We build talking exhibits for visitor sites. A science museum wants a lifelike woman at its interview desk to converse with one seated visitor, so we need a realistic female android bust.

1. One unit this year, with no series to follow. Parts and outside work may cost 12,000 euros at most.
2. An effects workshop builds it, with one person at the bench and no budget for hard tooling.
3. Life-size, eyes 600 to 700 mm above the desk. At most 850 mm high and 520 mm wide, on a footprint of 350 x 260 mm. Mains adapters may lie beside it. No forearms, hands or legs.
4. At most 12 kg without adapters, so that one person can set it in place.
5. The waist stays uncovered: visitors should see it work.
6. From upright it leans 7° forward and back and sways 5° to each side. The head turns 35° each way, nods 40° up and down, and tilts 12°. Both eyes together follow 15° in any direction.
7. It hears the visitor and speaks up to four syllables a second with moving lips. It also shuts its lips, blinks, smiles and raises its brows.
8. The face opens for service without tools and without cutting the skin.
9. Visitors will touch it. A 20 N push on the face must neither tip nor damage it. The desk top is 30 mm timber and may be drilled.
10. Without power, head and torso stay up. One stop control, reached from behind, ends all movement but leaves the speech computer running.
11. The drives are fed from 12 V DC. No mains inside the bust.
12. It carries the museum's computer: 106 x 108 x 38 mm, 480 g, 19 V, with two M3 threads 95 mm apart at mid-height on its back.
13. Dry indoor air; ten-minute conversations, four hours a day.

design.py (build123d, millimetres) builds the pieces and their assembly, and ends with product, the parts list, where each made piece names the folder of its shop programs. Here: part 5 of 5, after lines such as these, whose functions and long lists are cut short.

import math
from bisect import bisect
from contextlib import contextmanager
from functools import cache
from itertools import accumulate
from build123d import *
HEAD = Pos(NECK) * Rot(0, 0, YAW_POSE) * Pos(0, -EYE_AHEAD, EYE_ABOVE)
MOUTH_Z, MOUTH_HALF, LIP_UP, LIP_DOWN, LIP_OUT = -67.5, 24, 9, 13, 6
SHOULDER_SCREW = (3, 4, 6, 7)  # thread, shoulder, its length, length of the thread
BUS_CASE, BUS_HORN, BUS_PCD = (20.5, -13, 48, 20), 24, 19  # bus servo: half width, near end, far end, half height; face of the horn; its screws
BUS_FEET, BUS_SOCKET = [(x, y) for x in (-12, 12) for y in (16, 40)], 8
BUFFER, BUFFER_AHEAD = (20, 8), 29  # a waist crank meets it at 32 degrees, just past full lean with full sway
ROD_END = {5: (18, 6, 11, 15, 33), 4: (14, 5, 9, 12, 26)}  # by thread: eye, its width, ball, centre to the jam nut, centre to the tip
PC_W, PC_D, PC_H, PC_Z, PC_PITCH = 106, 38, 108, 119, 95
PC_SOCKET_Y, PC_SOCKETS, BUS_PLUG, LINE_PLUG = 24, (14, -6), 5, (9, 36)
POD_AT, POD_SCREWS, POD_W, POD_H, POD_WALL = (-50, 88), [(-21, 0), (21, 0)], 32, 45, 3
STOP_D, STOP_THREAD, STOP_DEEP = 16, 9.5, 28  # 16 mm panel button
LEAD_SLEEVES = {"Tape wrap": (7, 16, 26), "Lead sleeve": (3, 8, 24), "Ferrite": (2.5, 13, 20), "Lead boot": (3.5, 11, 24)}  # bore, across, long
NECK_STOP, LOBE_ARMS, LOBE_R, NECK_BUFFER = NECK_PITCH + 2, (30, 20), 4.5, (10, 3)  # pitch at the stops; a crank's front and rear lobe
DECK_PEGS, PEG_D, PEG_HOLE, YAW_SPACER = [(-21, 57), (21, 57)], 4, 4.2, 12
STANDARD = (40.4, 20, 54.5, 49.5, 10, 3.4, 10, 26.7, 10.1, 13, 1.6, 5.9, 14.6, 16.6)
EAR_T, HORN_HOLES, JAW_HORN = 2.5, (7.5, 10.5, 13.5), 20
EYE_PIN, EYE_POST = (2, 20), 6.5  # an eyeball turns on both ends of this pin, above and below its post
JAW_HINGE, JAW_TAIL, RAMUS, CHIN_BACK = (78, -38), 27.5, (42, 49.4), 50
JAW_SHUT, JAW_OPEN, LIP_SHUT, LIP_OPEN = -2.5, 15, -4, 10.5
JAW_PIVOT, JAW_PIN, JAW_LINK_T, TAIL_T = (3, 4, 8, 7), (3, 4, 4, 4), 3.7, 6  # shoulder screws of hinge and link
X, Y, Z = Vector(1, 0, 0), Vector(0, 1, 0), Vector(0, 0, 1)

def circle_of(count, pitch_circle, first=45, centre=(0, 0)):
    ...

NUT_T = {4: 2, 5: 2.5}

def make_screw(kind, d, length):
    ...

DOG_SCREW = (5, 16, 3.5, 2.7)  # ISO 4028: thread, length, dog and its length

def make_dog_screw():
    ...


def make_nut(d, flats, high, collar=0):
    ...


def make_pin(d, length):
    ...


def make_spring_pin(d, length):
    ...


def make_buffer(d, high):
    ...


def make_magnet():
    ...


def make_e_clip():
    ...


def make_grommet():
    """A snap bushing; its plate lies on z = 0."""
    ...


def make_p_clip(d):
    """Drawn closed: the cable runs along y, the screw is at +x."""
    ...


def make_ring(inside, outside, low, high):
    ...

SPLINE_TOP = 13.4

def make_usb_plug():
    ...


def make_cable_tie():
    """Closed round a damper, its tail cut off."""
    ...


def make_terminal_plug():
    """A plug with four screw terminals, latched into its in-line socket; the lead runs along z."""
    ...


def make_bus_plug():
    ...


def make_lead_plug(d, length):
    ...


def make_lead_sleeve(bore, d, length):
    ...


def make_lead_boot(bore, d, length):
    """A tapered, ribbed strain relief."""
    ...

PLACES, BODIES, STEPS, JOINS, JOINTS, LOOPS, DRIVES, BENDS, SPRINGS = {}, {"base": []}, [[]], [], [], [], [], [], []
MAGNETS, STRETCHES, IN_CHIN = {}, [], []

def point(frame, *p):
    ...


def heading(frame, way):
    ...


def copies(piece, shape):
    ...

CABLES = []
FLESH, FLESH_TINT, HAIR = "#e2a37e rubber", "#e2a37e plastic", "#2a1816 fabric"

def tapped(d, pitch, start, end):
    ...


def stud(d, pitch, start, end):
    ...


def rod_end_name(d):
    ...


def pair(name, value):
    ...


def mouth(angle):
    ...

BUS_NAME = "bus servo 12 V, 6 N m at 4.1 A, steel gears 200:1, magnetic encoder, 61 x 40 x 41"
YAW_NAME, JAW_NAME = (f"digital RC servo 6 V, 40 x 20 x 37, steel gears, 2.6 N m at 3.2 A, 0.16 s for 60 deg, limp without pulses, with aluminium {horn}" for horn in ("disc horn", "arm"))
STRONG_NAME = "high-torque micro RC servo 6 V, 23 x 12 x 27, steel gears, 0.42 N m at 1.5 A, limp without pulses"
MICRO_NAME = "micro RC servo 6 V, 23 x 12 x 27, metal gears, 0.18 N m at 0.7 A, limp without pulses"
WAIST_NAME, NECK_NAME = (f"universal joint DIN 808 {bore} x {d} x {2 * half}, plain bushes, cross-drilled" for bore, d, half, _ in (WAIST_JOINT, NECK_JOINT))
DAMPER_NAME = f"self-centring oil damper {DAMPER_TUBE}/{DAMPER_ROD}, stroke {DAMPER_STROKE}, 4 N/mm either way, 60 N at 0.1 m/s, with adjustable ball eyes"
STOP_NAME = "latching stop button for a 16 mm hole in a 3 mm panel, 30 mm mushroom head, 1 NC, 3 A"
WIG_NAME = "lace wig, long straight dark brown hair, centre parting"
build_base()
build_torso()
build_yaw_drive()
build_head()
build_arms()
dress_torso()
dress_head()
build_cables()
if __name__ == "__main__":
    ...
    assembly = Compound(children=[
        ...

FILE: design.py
        *copies("E-clip", make_e_clip()),  # E-clip
        *copies("Magnet", make_magnet()),  # Magnet
        *copies("Spacer M3x12", make_ring(3.2, 6, 0, YAW_SPACER)),  # Spacer M3x12
        *copies("Insert M3x4", make_ring(3, 4, -4, 0)),  # Insert M3x4
        *copies("Thin nut M5", make_nut(5, 8, NUT_T[5])),  # Thin nut M5
        *copies("Thin nut M4", make_nut(4, 7, NUT_T[4])),  # Thin nut M4
        *copies("Lock nut M5", make_nut(5, 8, 4.7, 1.5)),  # Lock nut M5
        *copies("Lock nut M4", make_nut(4, 7, 3.2, 1.8)),  # Lock nut M4
        *copies("Insert M3x6", make_ring(3, 4, -6, 0)),  # Insert M3x6
        *copies("Black plug", make_usb_plug()),  # Black plug
        *copies("Spring pin 4x24", make_spring_pin(4, 24)),  # Spring pin 4x24
        *copies("Spring pin 4x20", make_spring_pin(4, 20)),  # Spring pin 4x20
        *copies("Dog screw", make_dog_screw()),  # Dog screw
        *copies("Buffer", make_buffer(*BUFFER)),  # Buffer
        *copies("Neck buffer", make_buffer(*NECK_BUFFER)),  # Neck buffer
        *copies("Grommet", make_grommet()),  # Grommet
        *copies("Cable tie", make_cable_tie()),  # Cable tie
        *copies("P-clip 4", make_p_clip(4)),  # P-clip 4
        *copies("P-clip 5", make_p_clip(5)),  # P-clip 5
        *copies("P-clip 7", make_p_clip(7)),  # P-clip 7
        *copies("P-clip 8", make_p_clip(8)),  # P-clip 8
        *copies("Washer M4", make_ring(4.3, 9, 0, 0.8)),  # Washer M4
        *copies("Washer M3", make_ring(3.2, 7, 0, 0.5)),  # Washer M3
        *copies("Bus plug", make_bus_plug()),  # Bus plug
        *copies("Line plug", make_lead_plug(*LINE_PLUG)),  # Line plug
        *copies("Terminal plug", make_terminal_plug()),  # Terminal plug
        *copies("Tape wrap", make_lead_sleeve(*LEAD_SLEEVES["Tape wrap"])),  # Tape wrap
        *copies("Lead sleeve", make_lead_sleeve(*LEAD_SLEEVES["Lead sleeve"])),  # Lead sleeve
        *copies("Lead boot", make_lead_boot(*LEAD_SLEEVES["Lead boot"])),  # Lead boot
        *copies("Ferrite", make_lead_sleeve(*LEAD_SLEEVES["Ferrite"])),  # Ferrite
        *copies("Button screw M3x10", make_screw("ISO7380", 3, 10)),  # Button screw M3x10
        *copies("Button screw M3x12", make_screw("ISO7380", 3, 12)),  # Button screw M3x12
        *copies("Button screw M3x16", make_screw("ISO7380", 3, 16)),  # Button screw M3x16
        *copies("Button screw M3x18", make_screw("ISO7380", 3, 18)),  # Button screw M3x18
        *copies("Button screw M3x35", make_screw("ISO7380", 3, 35)),  # Button screw M3x35
        *copies("Button screw M3x6", make_screw("ISO7380", 3, 6)),  # Button screw M3x6
        *copies("Button screw M3x8", make_screw("ISO7380", 3, 8)),  # Button screw M3x8
        *copies("Button screw M4x22", make_screw("ISO7380", 4, 22)),  # Button screw M4x22
        *copies("Button screw M4x8", make_screw("ISO7380", 4, 8)),  # Button screw M4x8
        *copies("Cap screw M4x12", make_screw("ISO4762", 4, 12)),  # Cap screw M4x12
        *copies("Cap screw M4x30", make_screw("ISO4762", 4, 30)),  # Cap screw M4x30
        *copies("Cap screw M5x12", make_screw("ISO4762", 5, 12)),  # Cap screw M5x12
        *copies("Cap screw M5x16", make_screw("ISO4762", 5, 16)),  # Cap screw M5x16
        *copies("Cap screw M5x25", make_screw("ISO4762", 5, 25)),  # Cap screw M5x25
        *copies("Cap screw M5x30", make_screw("ISO4762", 5, 30)),  # Cap screw M5x30
        *copies("Countersunk screw M3x10", make_screw("ISO10642", 3, 10)),  # Countersunk screw M3x10
        *copies("Countersunk screw M3x25", make_screw("ISO10642", 3, 25)),  # Countersunk screw M3x25
        *copies("Countersunk screw M4x10", make_screw("ISO10642", 4, 10)),  # Countersunk screw M4x10
        *copies("Countersunk screw M5x16", make_screw("ISO10642", 5, 16)),  # Countersunk screw M5x16
        *copies("Dowel 3x10", make_pin(3, 10)),  # Dowel 3x10
        *copies("Dowel 2x20", make_pin(*EYE_PIN)),  # Dowel 2x20
        *copies("Pan screw M2x5", make_screw("ISO7045", 2, 5)),  # Pan screw M2x5
        *copies("Pan screw M2x8", make_screw("ISO7045", 2, 8)),  # Pan screw M2x8
        *copies("Tapping screw 2.9x13", make_screw("TAPPING", 2.9, 13)),  # Tapping screw 2.9x13
        *copies("Tapping screw 2.9x9.5", make_screw("TAPPING", 2.9, 9.5)),  # Tapping screw 2.9x9.5
        *copies("Tapping screw 2x8", make_screw("TAPPING", 2, 8)),  # Tapping screw 2x8
    ])
    product = {
        "name": "Life-size android bust",
        "yearly": 1,
        "pieces": {
            "Base plate": {"folder": "base_plate", "material": "aluminium 6061-T6", "finish": "aluminium"},
            "Column foot": {"folder": "column_foot", "material": "aluminium 6061-T6", "finish": "aluminium"},
            "Column": {"folder": "column", "material": "stainless steel 303", "finish": "stainless steel"},
            "Servo cradle": {"folder": "servo_cradle", "material": "PA12", "finish": "black plastic"},
            "Crank screen": {"folder": "crank_screen", "material": "PC", "finish": "#dfe8ea plastic"},  # clear, drawn pale
            "Waist crank": {"folder": "waist_crank", "material": "PA12", "finish": "black plastic"},
            "Waist rod": {"folder": "waist_rod", "material": "aluminium 6061-T6", "finish": "aluminium"},
            "Clevis": {"folder": "clevis", "material": "aluminium 6061-T6", "finish": "aluminium"},
            "Stop pod": {"folder": "stop_pod", "material": "PA12", "finish": "black plastic"},
            "Tray": {"folder": "tray", "material": "aluminium 5052-H32", "finish": "black paint"},
            "Tray clamp": {"folder": "tray_clamp", "material": "aluminium 6061-T6", "finish": "aluminium"},
            "Housing": {"folder": "housing", "material": "aluminium 6061-T6", "finish": "#6b645f paint"},
            "Housing block": {"folder": "housing_block", "material": "aluminium 6061-T6", "finish": "black paint"},
            "Power board": {"folder": "power_board", "material": "FR4", "finish": "green plastic"},
            "Microphone block": {"folder": "microphone_block", "material": "beech", "finish": "beech"},
            "Spine": {"folder": "spine", "material": "aluminium 6061-T6", "finish": "aluminium"},
            "Chest plate": {"folder": "chest_plate", "material": "aluminium 6061-T6", "finish": "aluminium"},
            "Post": {"folder": "post", "material": "aluminium 6061-T6", "finish": "aluminium"},
            "Shoulder plate": {"folder": "shoulder_plate", "material": "aluminium 6061-T6", "finish": "aluminium"},
            "Arm bracket": {"folder": "arm_bracket", "material": "aluminium 6061-T6", "finish": "aluminium"},

            "Neck post": {"folder": "neck_post", "material": "aluminium 6061-T6", "finish": "aluminium"},
            "Neck crank": {"folder": "neck_crank", "material": "aluminium 6061-T6", "finish": "aluminium"},
            "Neck rod": {"folder": "neck_rod", "material": "aluminium 6061-T6", "finish": "aluminium"},
            "Neck lever": {"folder": "neck_lever", "material": "aluminium 5052-H32", "finish": "aluminium"},
            "Yaw spindle": {"folder": "yaw_spindle", "material": "aluminium 7075-T6", "finish": "aluminium"},
            "Yaw housing": {"folder": "yaw_housing", "material": "aluminium 6061-T6", "finish": "aluminium"},
            "Bearing spacer": {"folder": "bearing_spacer", "material": "aluminium 6061-T6", "finish": "aluminium"},
            "Arm rod": {"folder": "arm_rod", "material": "mild steel S235", "finish": "blackened steel"},
            "Arm foam": {"folder": "arm_foam", "material": "foam", "finish": "#d9c98c foam"},
            "Chest shell": {"folder": "chest_shell", "material": "PA12", "finish": "#a39a8b plastic"},
            "Back shell": {"folder": "back_shell", "material": "PA12", "finish": "#a39a8b plastic"},
            "Shoulder skin": {"folder": "shoulder_skin", "material": "silicone", "finish": FLESH},
            "Head deck": {"folder": "head_deck", "material": "aluminium 6061-T6", "finish": "aluminium"},
            "Servo frame": {"folder": "servo_frame", "material": "PA12", "finish": "black plastic"},
            "Tilt frame": {"folder": "tilt_frame", "material": "PA12", "finish": "grey plastic"},
            "Eye axle": {"folder": "eye_axle", "material": "stainless steel 303", "finish": "stainless steel"},
            "Eyeball": {"folder": "eyeball", "material": "resin", "finish": "#f2eee8 plastic"},
            "Iris": {"folder": "iris", "material": "resin", "finish": "#21120b plastic"},
            "Left lid": {"folder": "left_lid", "material": "PA12", "finish": FLESH_TINT},
            "Right lid": {"folder": "right_lid", "material": "PA12", "finish": FLESH_TINT},
            "Lip lever": {"folder": "lip_lever", "material": "PA12", "finish": FLESH_TINT},
            "Left brow lever": {"folder": "left_brow_lever", "material": "PA12", "finish": "grey plastic"},
            "Right brow lever": {"folder": "right_brow_lever", "material": "PA12", "finish": "grey plastic"},
            "Corner anchor": {"folder": "corner_anchor", "material": "PA12", "finish": "grey plastic"},
            "Face link": {"folder": "face_link", "material": "spring steel", "finish": "steel"},
            "Pan link": {"folder": "pan_link", "material": "spring steel", "finish": "steel"},
            "Lift link": {"folder": "lift_link", "material": "spring steel", "finish": "steel"},
            "Jaw link": {"folder": "jaw_link", "material": "PA12", "finish": "grey plastic"},
            "Corner rod": {"folder": "corner_rod", "material": "spring steel", "finish": "steel"},
            "Tooth arch": {"folder": "tooth_arch", "material": "resin", "finish": "#efe8da plastic"},
            "Jaw": {"folder": "jaw", "material": "PA12", "finish": FLESH_TINT},
            "Servo board": {"folder": "servo_board", "material": "FR4", "finish": "green plastic"},
            "Face skull": {"folder": "face_skull", "material": "PA12", "finish": FLESH_TINT},
            "Rear cap": {"folder": "rear_cap", "material": "PA12", "finish": "grey plastic"},
            "Face skin": {"folder": "face_skin", "material": "silicone", "finish": FLESH},
            "Skin stud": {"folder": "skin_stud", "material": "stainless steel 430", "finish": "stainless steel"},
            "Stud net": {"folder": "stud_net", "material": "fabric", "finish": "white fabric"},
            "Button net": {"folder": "button_net", "material": "fabric", "finish": "white fabric"},
            "Bus servo": {"bought": BUS_NAME, "material": "aluminium", "finish": "black plastic", "grams": 145, "threads": [tapped(3, 0.5, (x, y, -BUS_CASE[3]), (x, y, 8 - BUS_CASE[3])) for x, y in BUS_FEET]},
            "Bus servo horn": {"bought": BUS_NAME, "material": "steel", "finish": "aluminium", "grams": 20, "threads": [tapped(3, 0.5, (s * BUS_HORN, y, z), (s * (BUS_CASE[0] + 0.1), y, z)) for s in (-1, 1) for y, z in circle_of(4, BUS_PCD)]},
            "Yaw servo": {"bought": YAW_NAME, "material": "PA6-GF30", "finish": "black plastic", "grams": 64},
            "Yaw horn": {"bought": YAW_NAME, "material": "aluminium", "finish": "aluminium", "grams": 4},
            "Jaw servo": {"bought": JAW_NAME, "material": "PA6-GF30", "finish": "black plastic", "grams": 64},
            "Jaw horn": {"bought": JAW_NAME, "material": "aluminium", "finish": "aluminium", "grams": 4, "threads": [tapped(3, 0.5, (JAW_HORN, 0, STANDARD[13]), (JAW_HORN, 0, STANDARD[13] - JAW_PIN[3]))]},
            "Brow servo": {"bought": MICRO_NAME, "material": "PA6-GF30", "finish": "black plastic", "grams": 12.7},
            "Brow servo output": {"bought": MICRO_NAME, "material": "brass", "finish": "brass", "grams": 0.9, "threads": [tapped(2, 0.4, (0, 0, SPLINE_TOP), (0, 0, 8))]},
            "Mouth servo": {"bought": STRONG_NAME, "material": "aluminium", "finish": "black plastic", "grams": 19},
            "Mouth servo output": {"bought": STRONG_NAME, "material": "steel", "finish": "steel", "grams": 0.9, "threads": [tapped(2, 0.4, (0, 0, SPLINE_TOP), (0, 0, 8))]},
            "Micro servo": {"bought": MICRO_NAME, "material": "PA6-GF30", "finish": "black plastic", "grams": 12.7},
            "Micro servo output": {"bought": MICRO_NAME, "material": "brass", "finish": "brass", "grams": 0.9, "threads": [tapped(2, 0.4, (0, 0, SPLINE_TOP), (0, 0, 8))]},
            "Micro horn": {"bought": "single servo arm for a 21-tooth spline and 1 mm wire", "material": "PA6", "finish": "white plastic", "grams": 0.2},
            "Link keeper": {"bought": "push-on pushrod keeper for 1 mm wire, polyurethane Shore A 95", "material": "TPU", "finish": "white plastic", "grams": 0.01},
            "Waist fork": {"bought": WAIST_NAME, "material": "steel", "finish": "steel", "grams": 72},
            "Waist cross": {"bought": WAIST_NAME, "material": "steel", "finish": "steel", "grams": 22},
            "Neck fork": {"bought": NECK_NAME, "material": "steel", "finish": "steel", "grams": 48},
            "Neck cross": {"bought": NECK_NAME, "material": "steel", "finish": "steel", "grams": 14},
            "Rod end M5": {"bought": rod_end_name(5), "material": "steel", "finish": "zinc steel", "grams": 9, "threads": [stud(5, 0.8, ROD_END[5][4], 11)]},
            "Rod end ball M5": {"bought": rod_end_name(5), "material": "bearing steel", "finish": "chrome", "grams": 4},
            "Rod end M4": {"bought": rod_end_name(4), "material": "steel", "finish": "zinc steel", "grams": 5, "threads": [stud(4, 0.7, ROD_END[4][4], 9)]},
            "Rod end ball M4": {"bought": rod_end_name(4), "material": "bearing steel", "finish": "chrome", "grams": 2},
            "Damper tube": {"bought": DAMPER_NAME, "material": "steel", "finish": "black paint", "grams": 130},
            "Damper gland": {"bought": DAMPER_NAME, "material": "aluminium", "finish": "aluminium", "grams": 24},
            "Damper rod": {"bought": DAMPER_NAME, "material": "steel", "finish": "chrome", "grams": 160},
            "Damper ball": {"bought": DAMPER_NAME, "material": "bearing steel", "finish": "chrome", "grams": 4},
            "Computer": {"bought": "mini PC 19 V 65 W, 106 x 108 x 38, with fan and vents", "material": "ABS", "finish": "black plastic", "grams": 480, "threads": [tapped(3, 0.5, (s * PC_PITCH / 2, 0, 0), (s * PC_PITCH / 2, -8, 0)) for s in (-1, 1)]},
            "Computer supply": {"bought": "power brick 230 V to 19 V, 3.4 A, 65 W", "material": "PC", "finish": "black plastic", "grams": 160},
            "Servo supply": {"bought": "GaN power brick 230 V to 12 V, 20 A, 240 W", "material": "PC", "finish": "#5d5a58 plastic", "grams": 560},
            "Converter": {"bought": "servo regulator (BEC) 12 V to 6 V, 10 A, peak 20 A, current-limited", "material": "aluminium", "finish": "aluminium", "grams": 75},
            "Bus adapter": {"bought": "USB to servo bus and I2C adapter module 5 V", "material": "FR4", "finish": "#2c5a38 plastic", "grams": 6},
            "Audio adapter": {"bought": "USB audio adapter with 1 W amplifier 5 V", "material": "ABS", "finish": "black plastic", "grams": 22},
            "USB plug": {"bought": "USB-A plug, moulded on its lead", "material": "PVC", "finish": "#ddd3c4 plastic", "grams": 6},
            "Microphone": {"bought": "stereo array microphone, 93 long", "material": "ABS", "finish": "black plastic", "grams": 40},
            "Speaker": {"bought": "flat mylar loudspeaker, 40 across, 8 ohm, 1 W", "material": "steel", "finish": "zinc steel", "grams": 10},
            "Stop button": {"bought": STOP_NAME, "material": "PA6", "finish": "#b3201a plastic", "grams": 16, "threads": [stud(STOP_D, 1, -0.5, -STOP_THREAD)]},
            "Stop ring": {"bought": STOP_NAME, "material": "PA6", "finish": "grey plastic", "grams": 1.5, "threads": [tapped(STOP_D, 1, (0, 0, -POD_WALL), (0, 0, -POD_WALL - 4))]},
            "Wig": {"bought": WIG_NAME, "material": "fabric", "finish": HAIR, "grams": 155},
            "Wig fall": {"bought": WIG_NAME, "material": "fabric", "finish": HAIR, "grams": 55},
            "Left brow": {"bought": "hair for the left eyebrow", "material": "fabric", "finish": "#4a2c1e fabric", "grams": 0.2},
            "Right brow": {"bought": "hair for the right eyebrow", "material": "fabric", "finish": "#4a2c1e fabric", "grams": 0.2},
            "Left lashes": {"bought": "hair for the left eyelashes", "material": "fabric", "finish": "#120c0a fabric", "grams": 0.05},
            "Right lashes": {"bought": "hair for the right eyelashes", "material": "fabric", "finish": "#120c0a fabric", "grams": 0.05},
            "Bearing outer ring": {"bought": "BEARING 6804"},
            "Bearing inner ring": {"bought": "BEARING 6804"},
            "Circlip": {"bought": "external circlip DIN 471 20 x 1.2", "material": "spring steel", "finish": "blackened steel", "grams": 1.3, "flexible": True},
            "Jaw pivot screw": {"bought": "shoulder screw 4 x 8, M3, 12.9", "material": "alloy steel 12.9", "finish": "blackened steel", "grams": 1.9, "threads": [stud(3, 0.5, 0, -JAW_PIVOT[3])]},
            "Brow pivot screw": {"bought": "shoulder screw 4 x 6, M3, 12.9", "material": "alloy steel 12.9", "finish": "blackened steel", "grams": 1.7, "threads": [stud(3, 0.5, 0, -SHOULDER_SCREW[3])]},
            "Jaw link screw": {"bought": "shoulder screw 4 x 4, M3 x 4, 12.9", "material": "alloy steel 12.9", "finish": "blackened steel", "grams": 1.4, "threads": [stud(3, 0.5, 0, -JAW_PIN[3])]},
            "Spring post": {"bought": "shoulder screw 4 x 6, M3, 12.9", "material": "alloy steel 12.9", "finish": "blackened steel", "grams": 1.7, "threads": [stud(3, 0.5, 0, -SHOULDER_SCREW[3])]},
            "Neck spring": {"bought": "extension spring 0.9 x 8 x 51 with two loops, 0.44 N/mm, initial tension 4.5 N", "material": "spring steel", "finish": "zinc steel", "grams": 4.9},
            "E-clip": {"bought": "DIN6799 2.3"},
            "Magnet": {"bought": "MAGNET 5x2"},
            "Spacer M3x12": {"bought": "round spacer M3 x 12, bore 3.2, outside 6, aluminium", "material": "aluminium", "finish": "aluminium", "grams": 0.65},
            "Insert M3x4": {"bought": "INSERT M3x4"},
            "Thin nut M5": {"bought": "ISO4035 M5"},
            "Thin nut M4": {"bought": "ISO4035 M4"},
            "Lock nut M5": {"bought": "ISO7040 M5"},
            "Lock nut M4": {"bought": "ISO10511 M4"},
            "Insert M3x6": {"bought": "INSERT M3x6"},
            "Black plug": {"bought": "moulded plug on its lead: DC in, video out", "material": "PVC", "finish": "black plastic", "grams": 6},
            "Spring pin 4x24": {"bought": "slotted spring pin ISO 8752 4 x 24, heavy duty, 11.24 kN", "material": "spring steel", "finish": "oiled spring steel", "grams": 1.4},
            "Spring pin 4x20": {"bought": "slotted spring pin ISO 8752 4 x 20, heavy duty, 11.24 kN", "material": "spring steel", "finish": "oiled spring steel", "grams": 1.2},
            "Dog screw": {"bought": "set screw ISO 4028 M5 x 16, dog point", "material": "steel", "finish": "blackened steel", "grams": 1.9, "threads": [stud(5, 0.8, 0, DOG_SCREW[3] - DOG_SCREW[1])]},
            "Buffer": {"bought": "FOOT 20x8"},
            "Neck buffer": {"bought": "FOOT 10x3"},
            "Grommet": {"bought": "nylon snap bushing for cables, 20 mm hole, 4 mm panel", "material": "PA6", "finish": "black plastic", "grams": 0.7, "flexible": True},
            "Cable tie": {"bought": "cable tie 3.6 x 140, nylon, 180 N", "material": "PA6", "finish": "#ddd3c4 plastic", "grams": 0.5, "flexible": True},
            "P-clip 4": {"bought": "nylon P-clip 4 mm, 10 wide, M4, black", "material": "PA6", "finish": "black plastic", "grams": 0.7, "flexible": True},
            "P-clip 5": {"bought": "nylon P-clip 5 mm, 10 wide, M4, black", "material": "PA6", "finish": "black plastic", "grams": 0.7, "flexible": True},
            "P-clip 7": {"bought": "nylon P-clip 7 mm, 10 wide, M4, black", "material": "PA6", "finish": "black plastic", "grams": 0.7, "flexible": True},
            "P-clip 8": {"bought": "nylon P-clip 8 mm, 10 wide, M4, black", "material": "PA6", "finish": "black plastic", "grams": 0.7, "flexible": True},
            "Washer M4": {"bought": "ISO7089 M4"},
            "Washer M3": {"bought": "ISO7089 M3"},
            "Bus plug": {"bought": "keyed 3-pin crimp plug, 5 A", "material": "PA6", "finish": "white plastic", "grams": 0.5},
            "Line plug": {"bought": "in-line 3.5 mm audio socket, moulded on its lead", "material": "PVC", "finish": "black plastic", "grams": 5},
            "Terminal plug": {"bought": "in-line pluggable screw terminal, 4 poles of 10 A each", "material": "PA6", "finish": "#7fb552 plastic", "grams": 6},
            "Tape wrap": {"bought": "cloth loom tape, wound on the supply lead", "material": "fabric", "finish": "#b9a99b fabric", "grams": 2},
            "Lead sleeve": {"bought": "strain relief sleeve, moulded on its lead", "material": "PVC", "finish": "#8d8078 plastic", "grams": 1.2},
            "Lead boot": {"bought": "ribbed strain relief boot, moulded on its lead", "material": "PVC", "finish": "#1c6b45 plastic", "grams": 1.5},
            "Ferrite": {"bought": "clip-on ferrite core 13 x 20 in a nylon case", "material": "PA6", "finish": "black plastic", "grams": 7},
            "Button screw M3x10": {"bought": "ISO7380 M3x10"},
            "Button screw M3x12": {"bought": "ISO7380 M3x12"},
            "Button screw M3x16": {"bought": "ISO7380 M3x16"},
            "Button screw M3x18": {"bought": "ISO7380 M3x18"},
            "Button screw M3x35": {"bought": "ISO7380 M3x35"},
            "Button screw M3x6": {"bought": "ISO7380 M3x6", "finish": "blackened steel"},
            "Button screw M3x8": {"bought": "ISO7380 M3x8"},
            "Button screw M4x22": {"bought": "ISO7380 M4x22"},
            "Button screw M4x8": {"bought": "ISO7380 M4x8"},
            "Cap screw M4x12": {"bought": "ISO4762 M4x12"},
            "Cap screw M4x30": {"bought": "ISO4762 M4x30"},
            "Cap screw M5x12": {"bought": "ISO4762 M5x12"},
            "Cap screw M5x16": {"bought": "ISO4762 M5x16"},
            "Cap screw M5x25": {"bought": "ISO4762 M5x25"},
            "Cap screw M5x30": {"bought": "ISO4762 M5x30"},
            "Countersunk screw M3x10": {"bought": "ISO10642 M3x10"},
            "Countersunk screw M3x25": {"bought": "ISO10642 M3x25"},
            "Countersunk screw M4x10": {"bought": "ISO10642 M4x10"},
            "Countersunk screw M5x16": {"bought": "ISO10642 M5x16"},
            "Dowel 3x10": {"bought": "ISO2338 3x10"},
            "Dowel 2x20": {"bought": "ISO2338 2x20"},
            "Pan screw M2x5": {"bought": "ISO7045 M2x5"},
            "Pan screw M2x8": {"bought": "ISO7045 M2x8"},
            "Tapping screw 2.9x13": {"bought": "TAPPING 2.9x13"},
            "Tapping screw 2.9x9.5": {"bought": "TAPPING 2.9x9.5"},
            "Tapping screw 2x8": {"bought": "TAPPING 2x8"},
        },
        "bodies": BODIES, "joins": JOINS, "joins_across_bodies": STRETCHES, "joints": JOINTS, "loops": LOOPS, "drives": DRIVES, "bends": BENDS, "springs": SPRINGS, "order": STEPS[0],
        "stops": [{"joint": "neck pitch", "at": s * NECK_STOP, "between": ["Neck crank-1", f"Neck buffer-{k}"]} for k, s in ((1, -1), (2, 1))],
        # The chin wraps the jaw and carries two studs, which the jaw's magnets draw along. It is one skin with the cheeks, whose stretch is not drawn
        "limbs": [{"name": "chin", "of": "Face skin-1", "box": [[-MOUTH_HALF, -40, -120], [MOUTH_HALF, CHIN_BACK, MOUTH_Z]], "at": point(HEAD, 0, *JAW_HINGE), "axis": heading(HEAD, X), "range": [JAW_SHUT, JAW_OPEN], "with": IN_CHIN}],
        "followers": [{"joint": "chin", "between": [IN_CHIN[0], MAGNETS["jaw"][0]], "toward": -1}],
        # Rails: 19 V 3.4 A, the computer's brick, to the computer, whose USB gives 5 V to the bus adapter and the audio adapter.
        #   12 V 20 A, the servo brick, by 2.5 mm2 and a 30 A plug to the power board. Mains ends in the two bricks, which are insulated and protected as sold.
        #   With every drive at its rated torque the rail carries 9.0 A. The controller shares 8.2 A among the four bus servos, so that any two reach stall;
        #   with the converter at its limit as well, which takes 11.1 A, the rail carries 19.4 A.
        #   The board's 30 A relay is held in through a 0.5 A fuse and the stop button, which carries only the coil's 75 mA and cuts every drive.
        #   After its release the servos stay limp until the computer commands them again.
        #   From the relay: 10 A fuse to the two waist servos and 10 A fuse to the two neck servos (4.1 A each at stall; driver and encoder inside,
        #   commanded over the bus from the bus adapter); 15 A fuse, 15 A plug and the in-line terminal, two poles a core and so 20 A, to the converter,
        #   6 V 10 A and 20 A at peak, and by 1.5 mm2 to the servo board.
        # Servo board: a PCA9685 on the bus adapter's I2C line gives the pulses for yaw and jaw (3.2 A each at stall), for lips and corner lifts
        #   (four of 1.5 A), and for eyes, lids, brows and corner pulls (nine of 0.7 A); driver and potentiometer are inside: 6.2 A at rated torque, 18.7 A if all stall.
        #   Two ADS7828 on the same line read a shunt in each servo's return. The controller stops the pulses of one that draws over half its stall current
        #   for half a second, and it goes limp; so the head's lasting draw stays under 9.4 A.
        #   Without the controller, each lead's resettable fuse trips at 67 to 78% of its servo's stall current; it holds more than the rated third.
        # No brakes: without power the centring dampers keep the torso upright, and the neck springs the head. The only fan is the computer's.
        # Microphone and loudspeaker hang on the audio adapter.
        "cables": CABLES,
        "beside": ["Computer supply-1", "Servo supply-1"],
        "spec": {"grams": 10000, "volts": 12},
        "show": [
            {"move": {"neck yaw": 20, "waist pitch": 6, **pair("eye", -30), **pair("brow", 6)}, "seconds": 1.3},
            {"move": {**pair("lid", 59), **mouth(6)}, "seconds": 0.25},
            {"move": {**pair("lid", 0), **pair("eye", -14), **mouth(-1.6)}, "seconds": 0.35},
            {"move": {**mouth(10), "waist roll": 4, "waist pitch": -4, "eye tilt": 6, **pair("brow", 0)}, "seconds": 1.3},
            {"move": {**mouth(0), "neck roll": 5, "neck pitch": 10, "waist roll": -4, "eye tilt": -8, **pair("corner pull", 24), **pair("corner lift", 14)}, "seconds": 1.2},
            {"move": {item["joint"]: 0 for item in DRIVES}, "seconds": 1.3},
        ],
    }
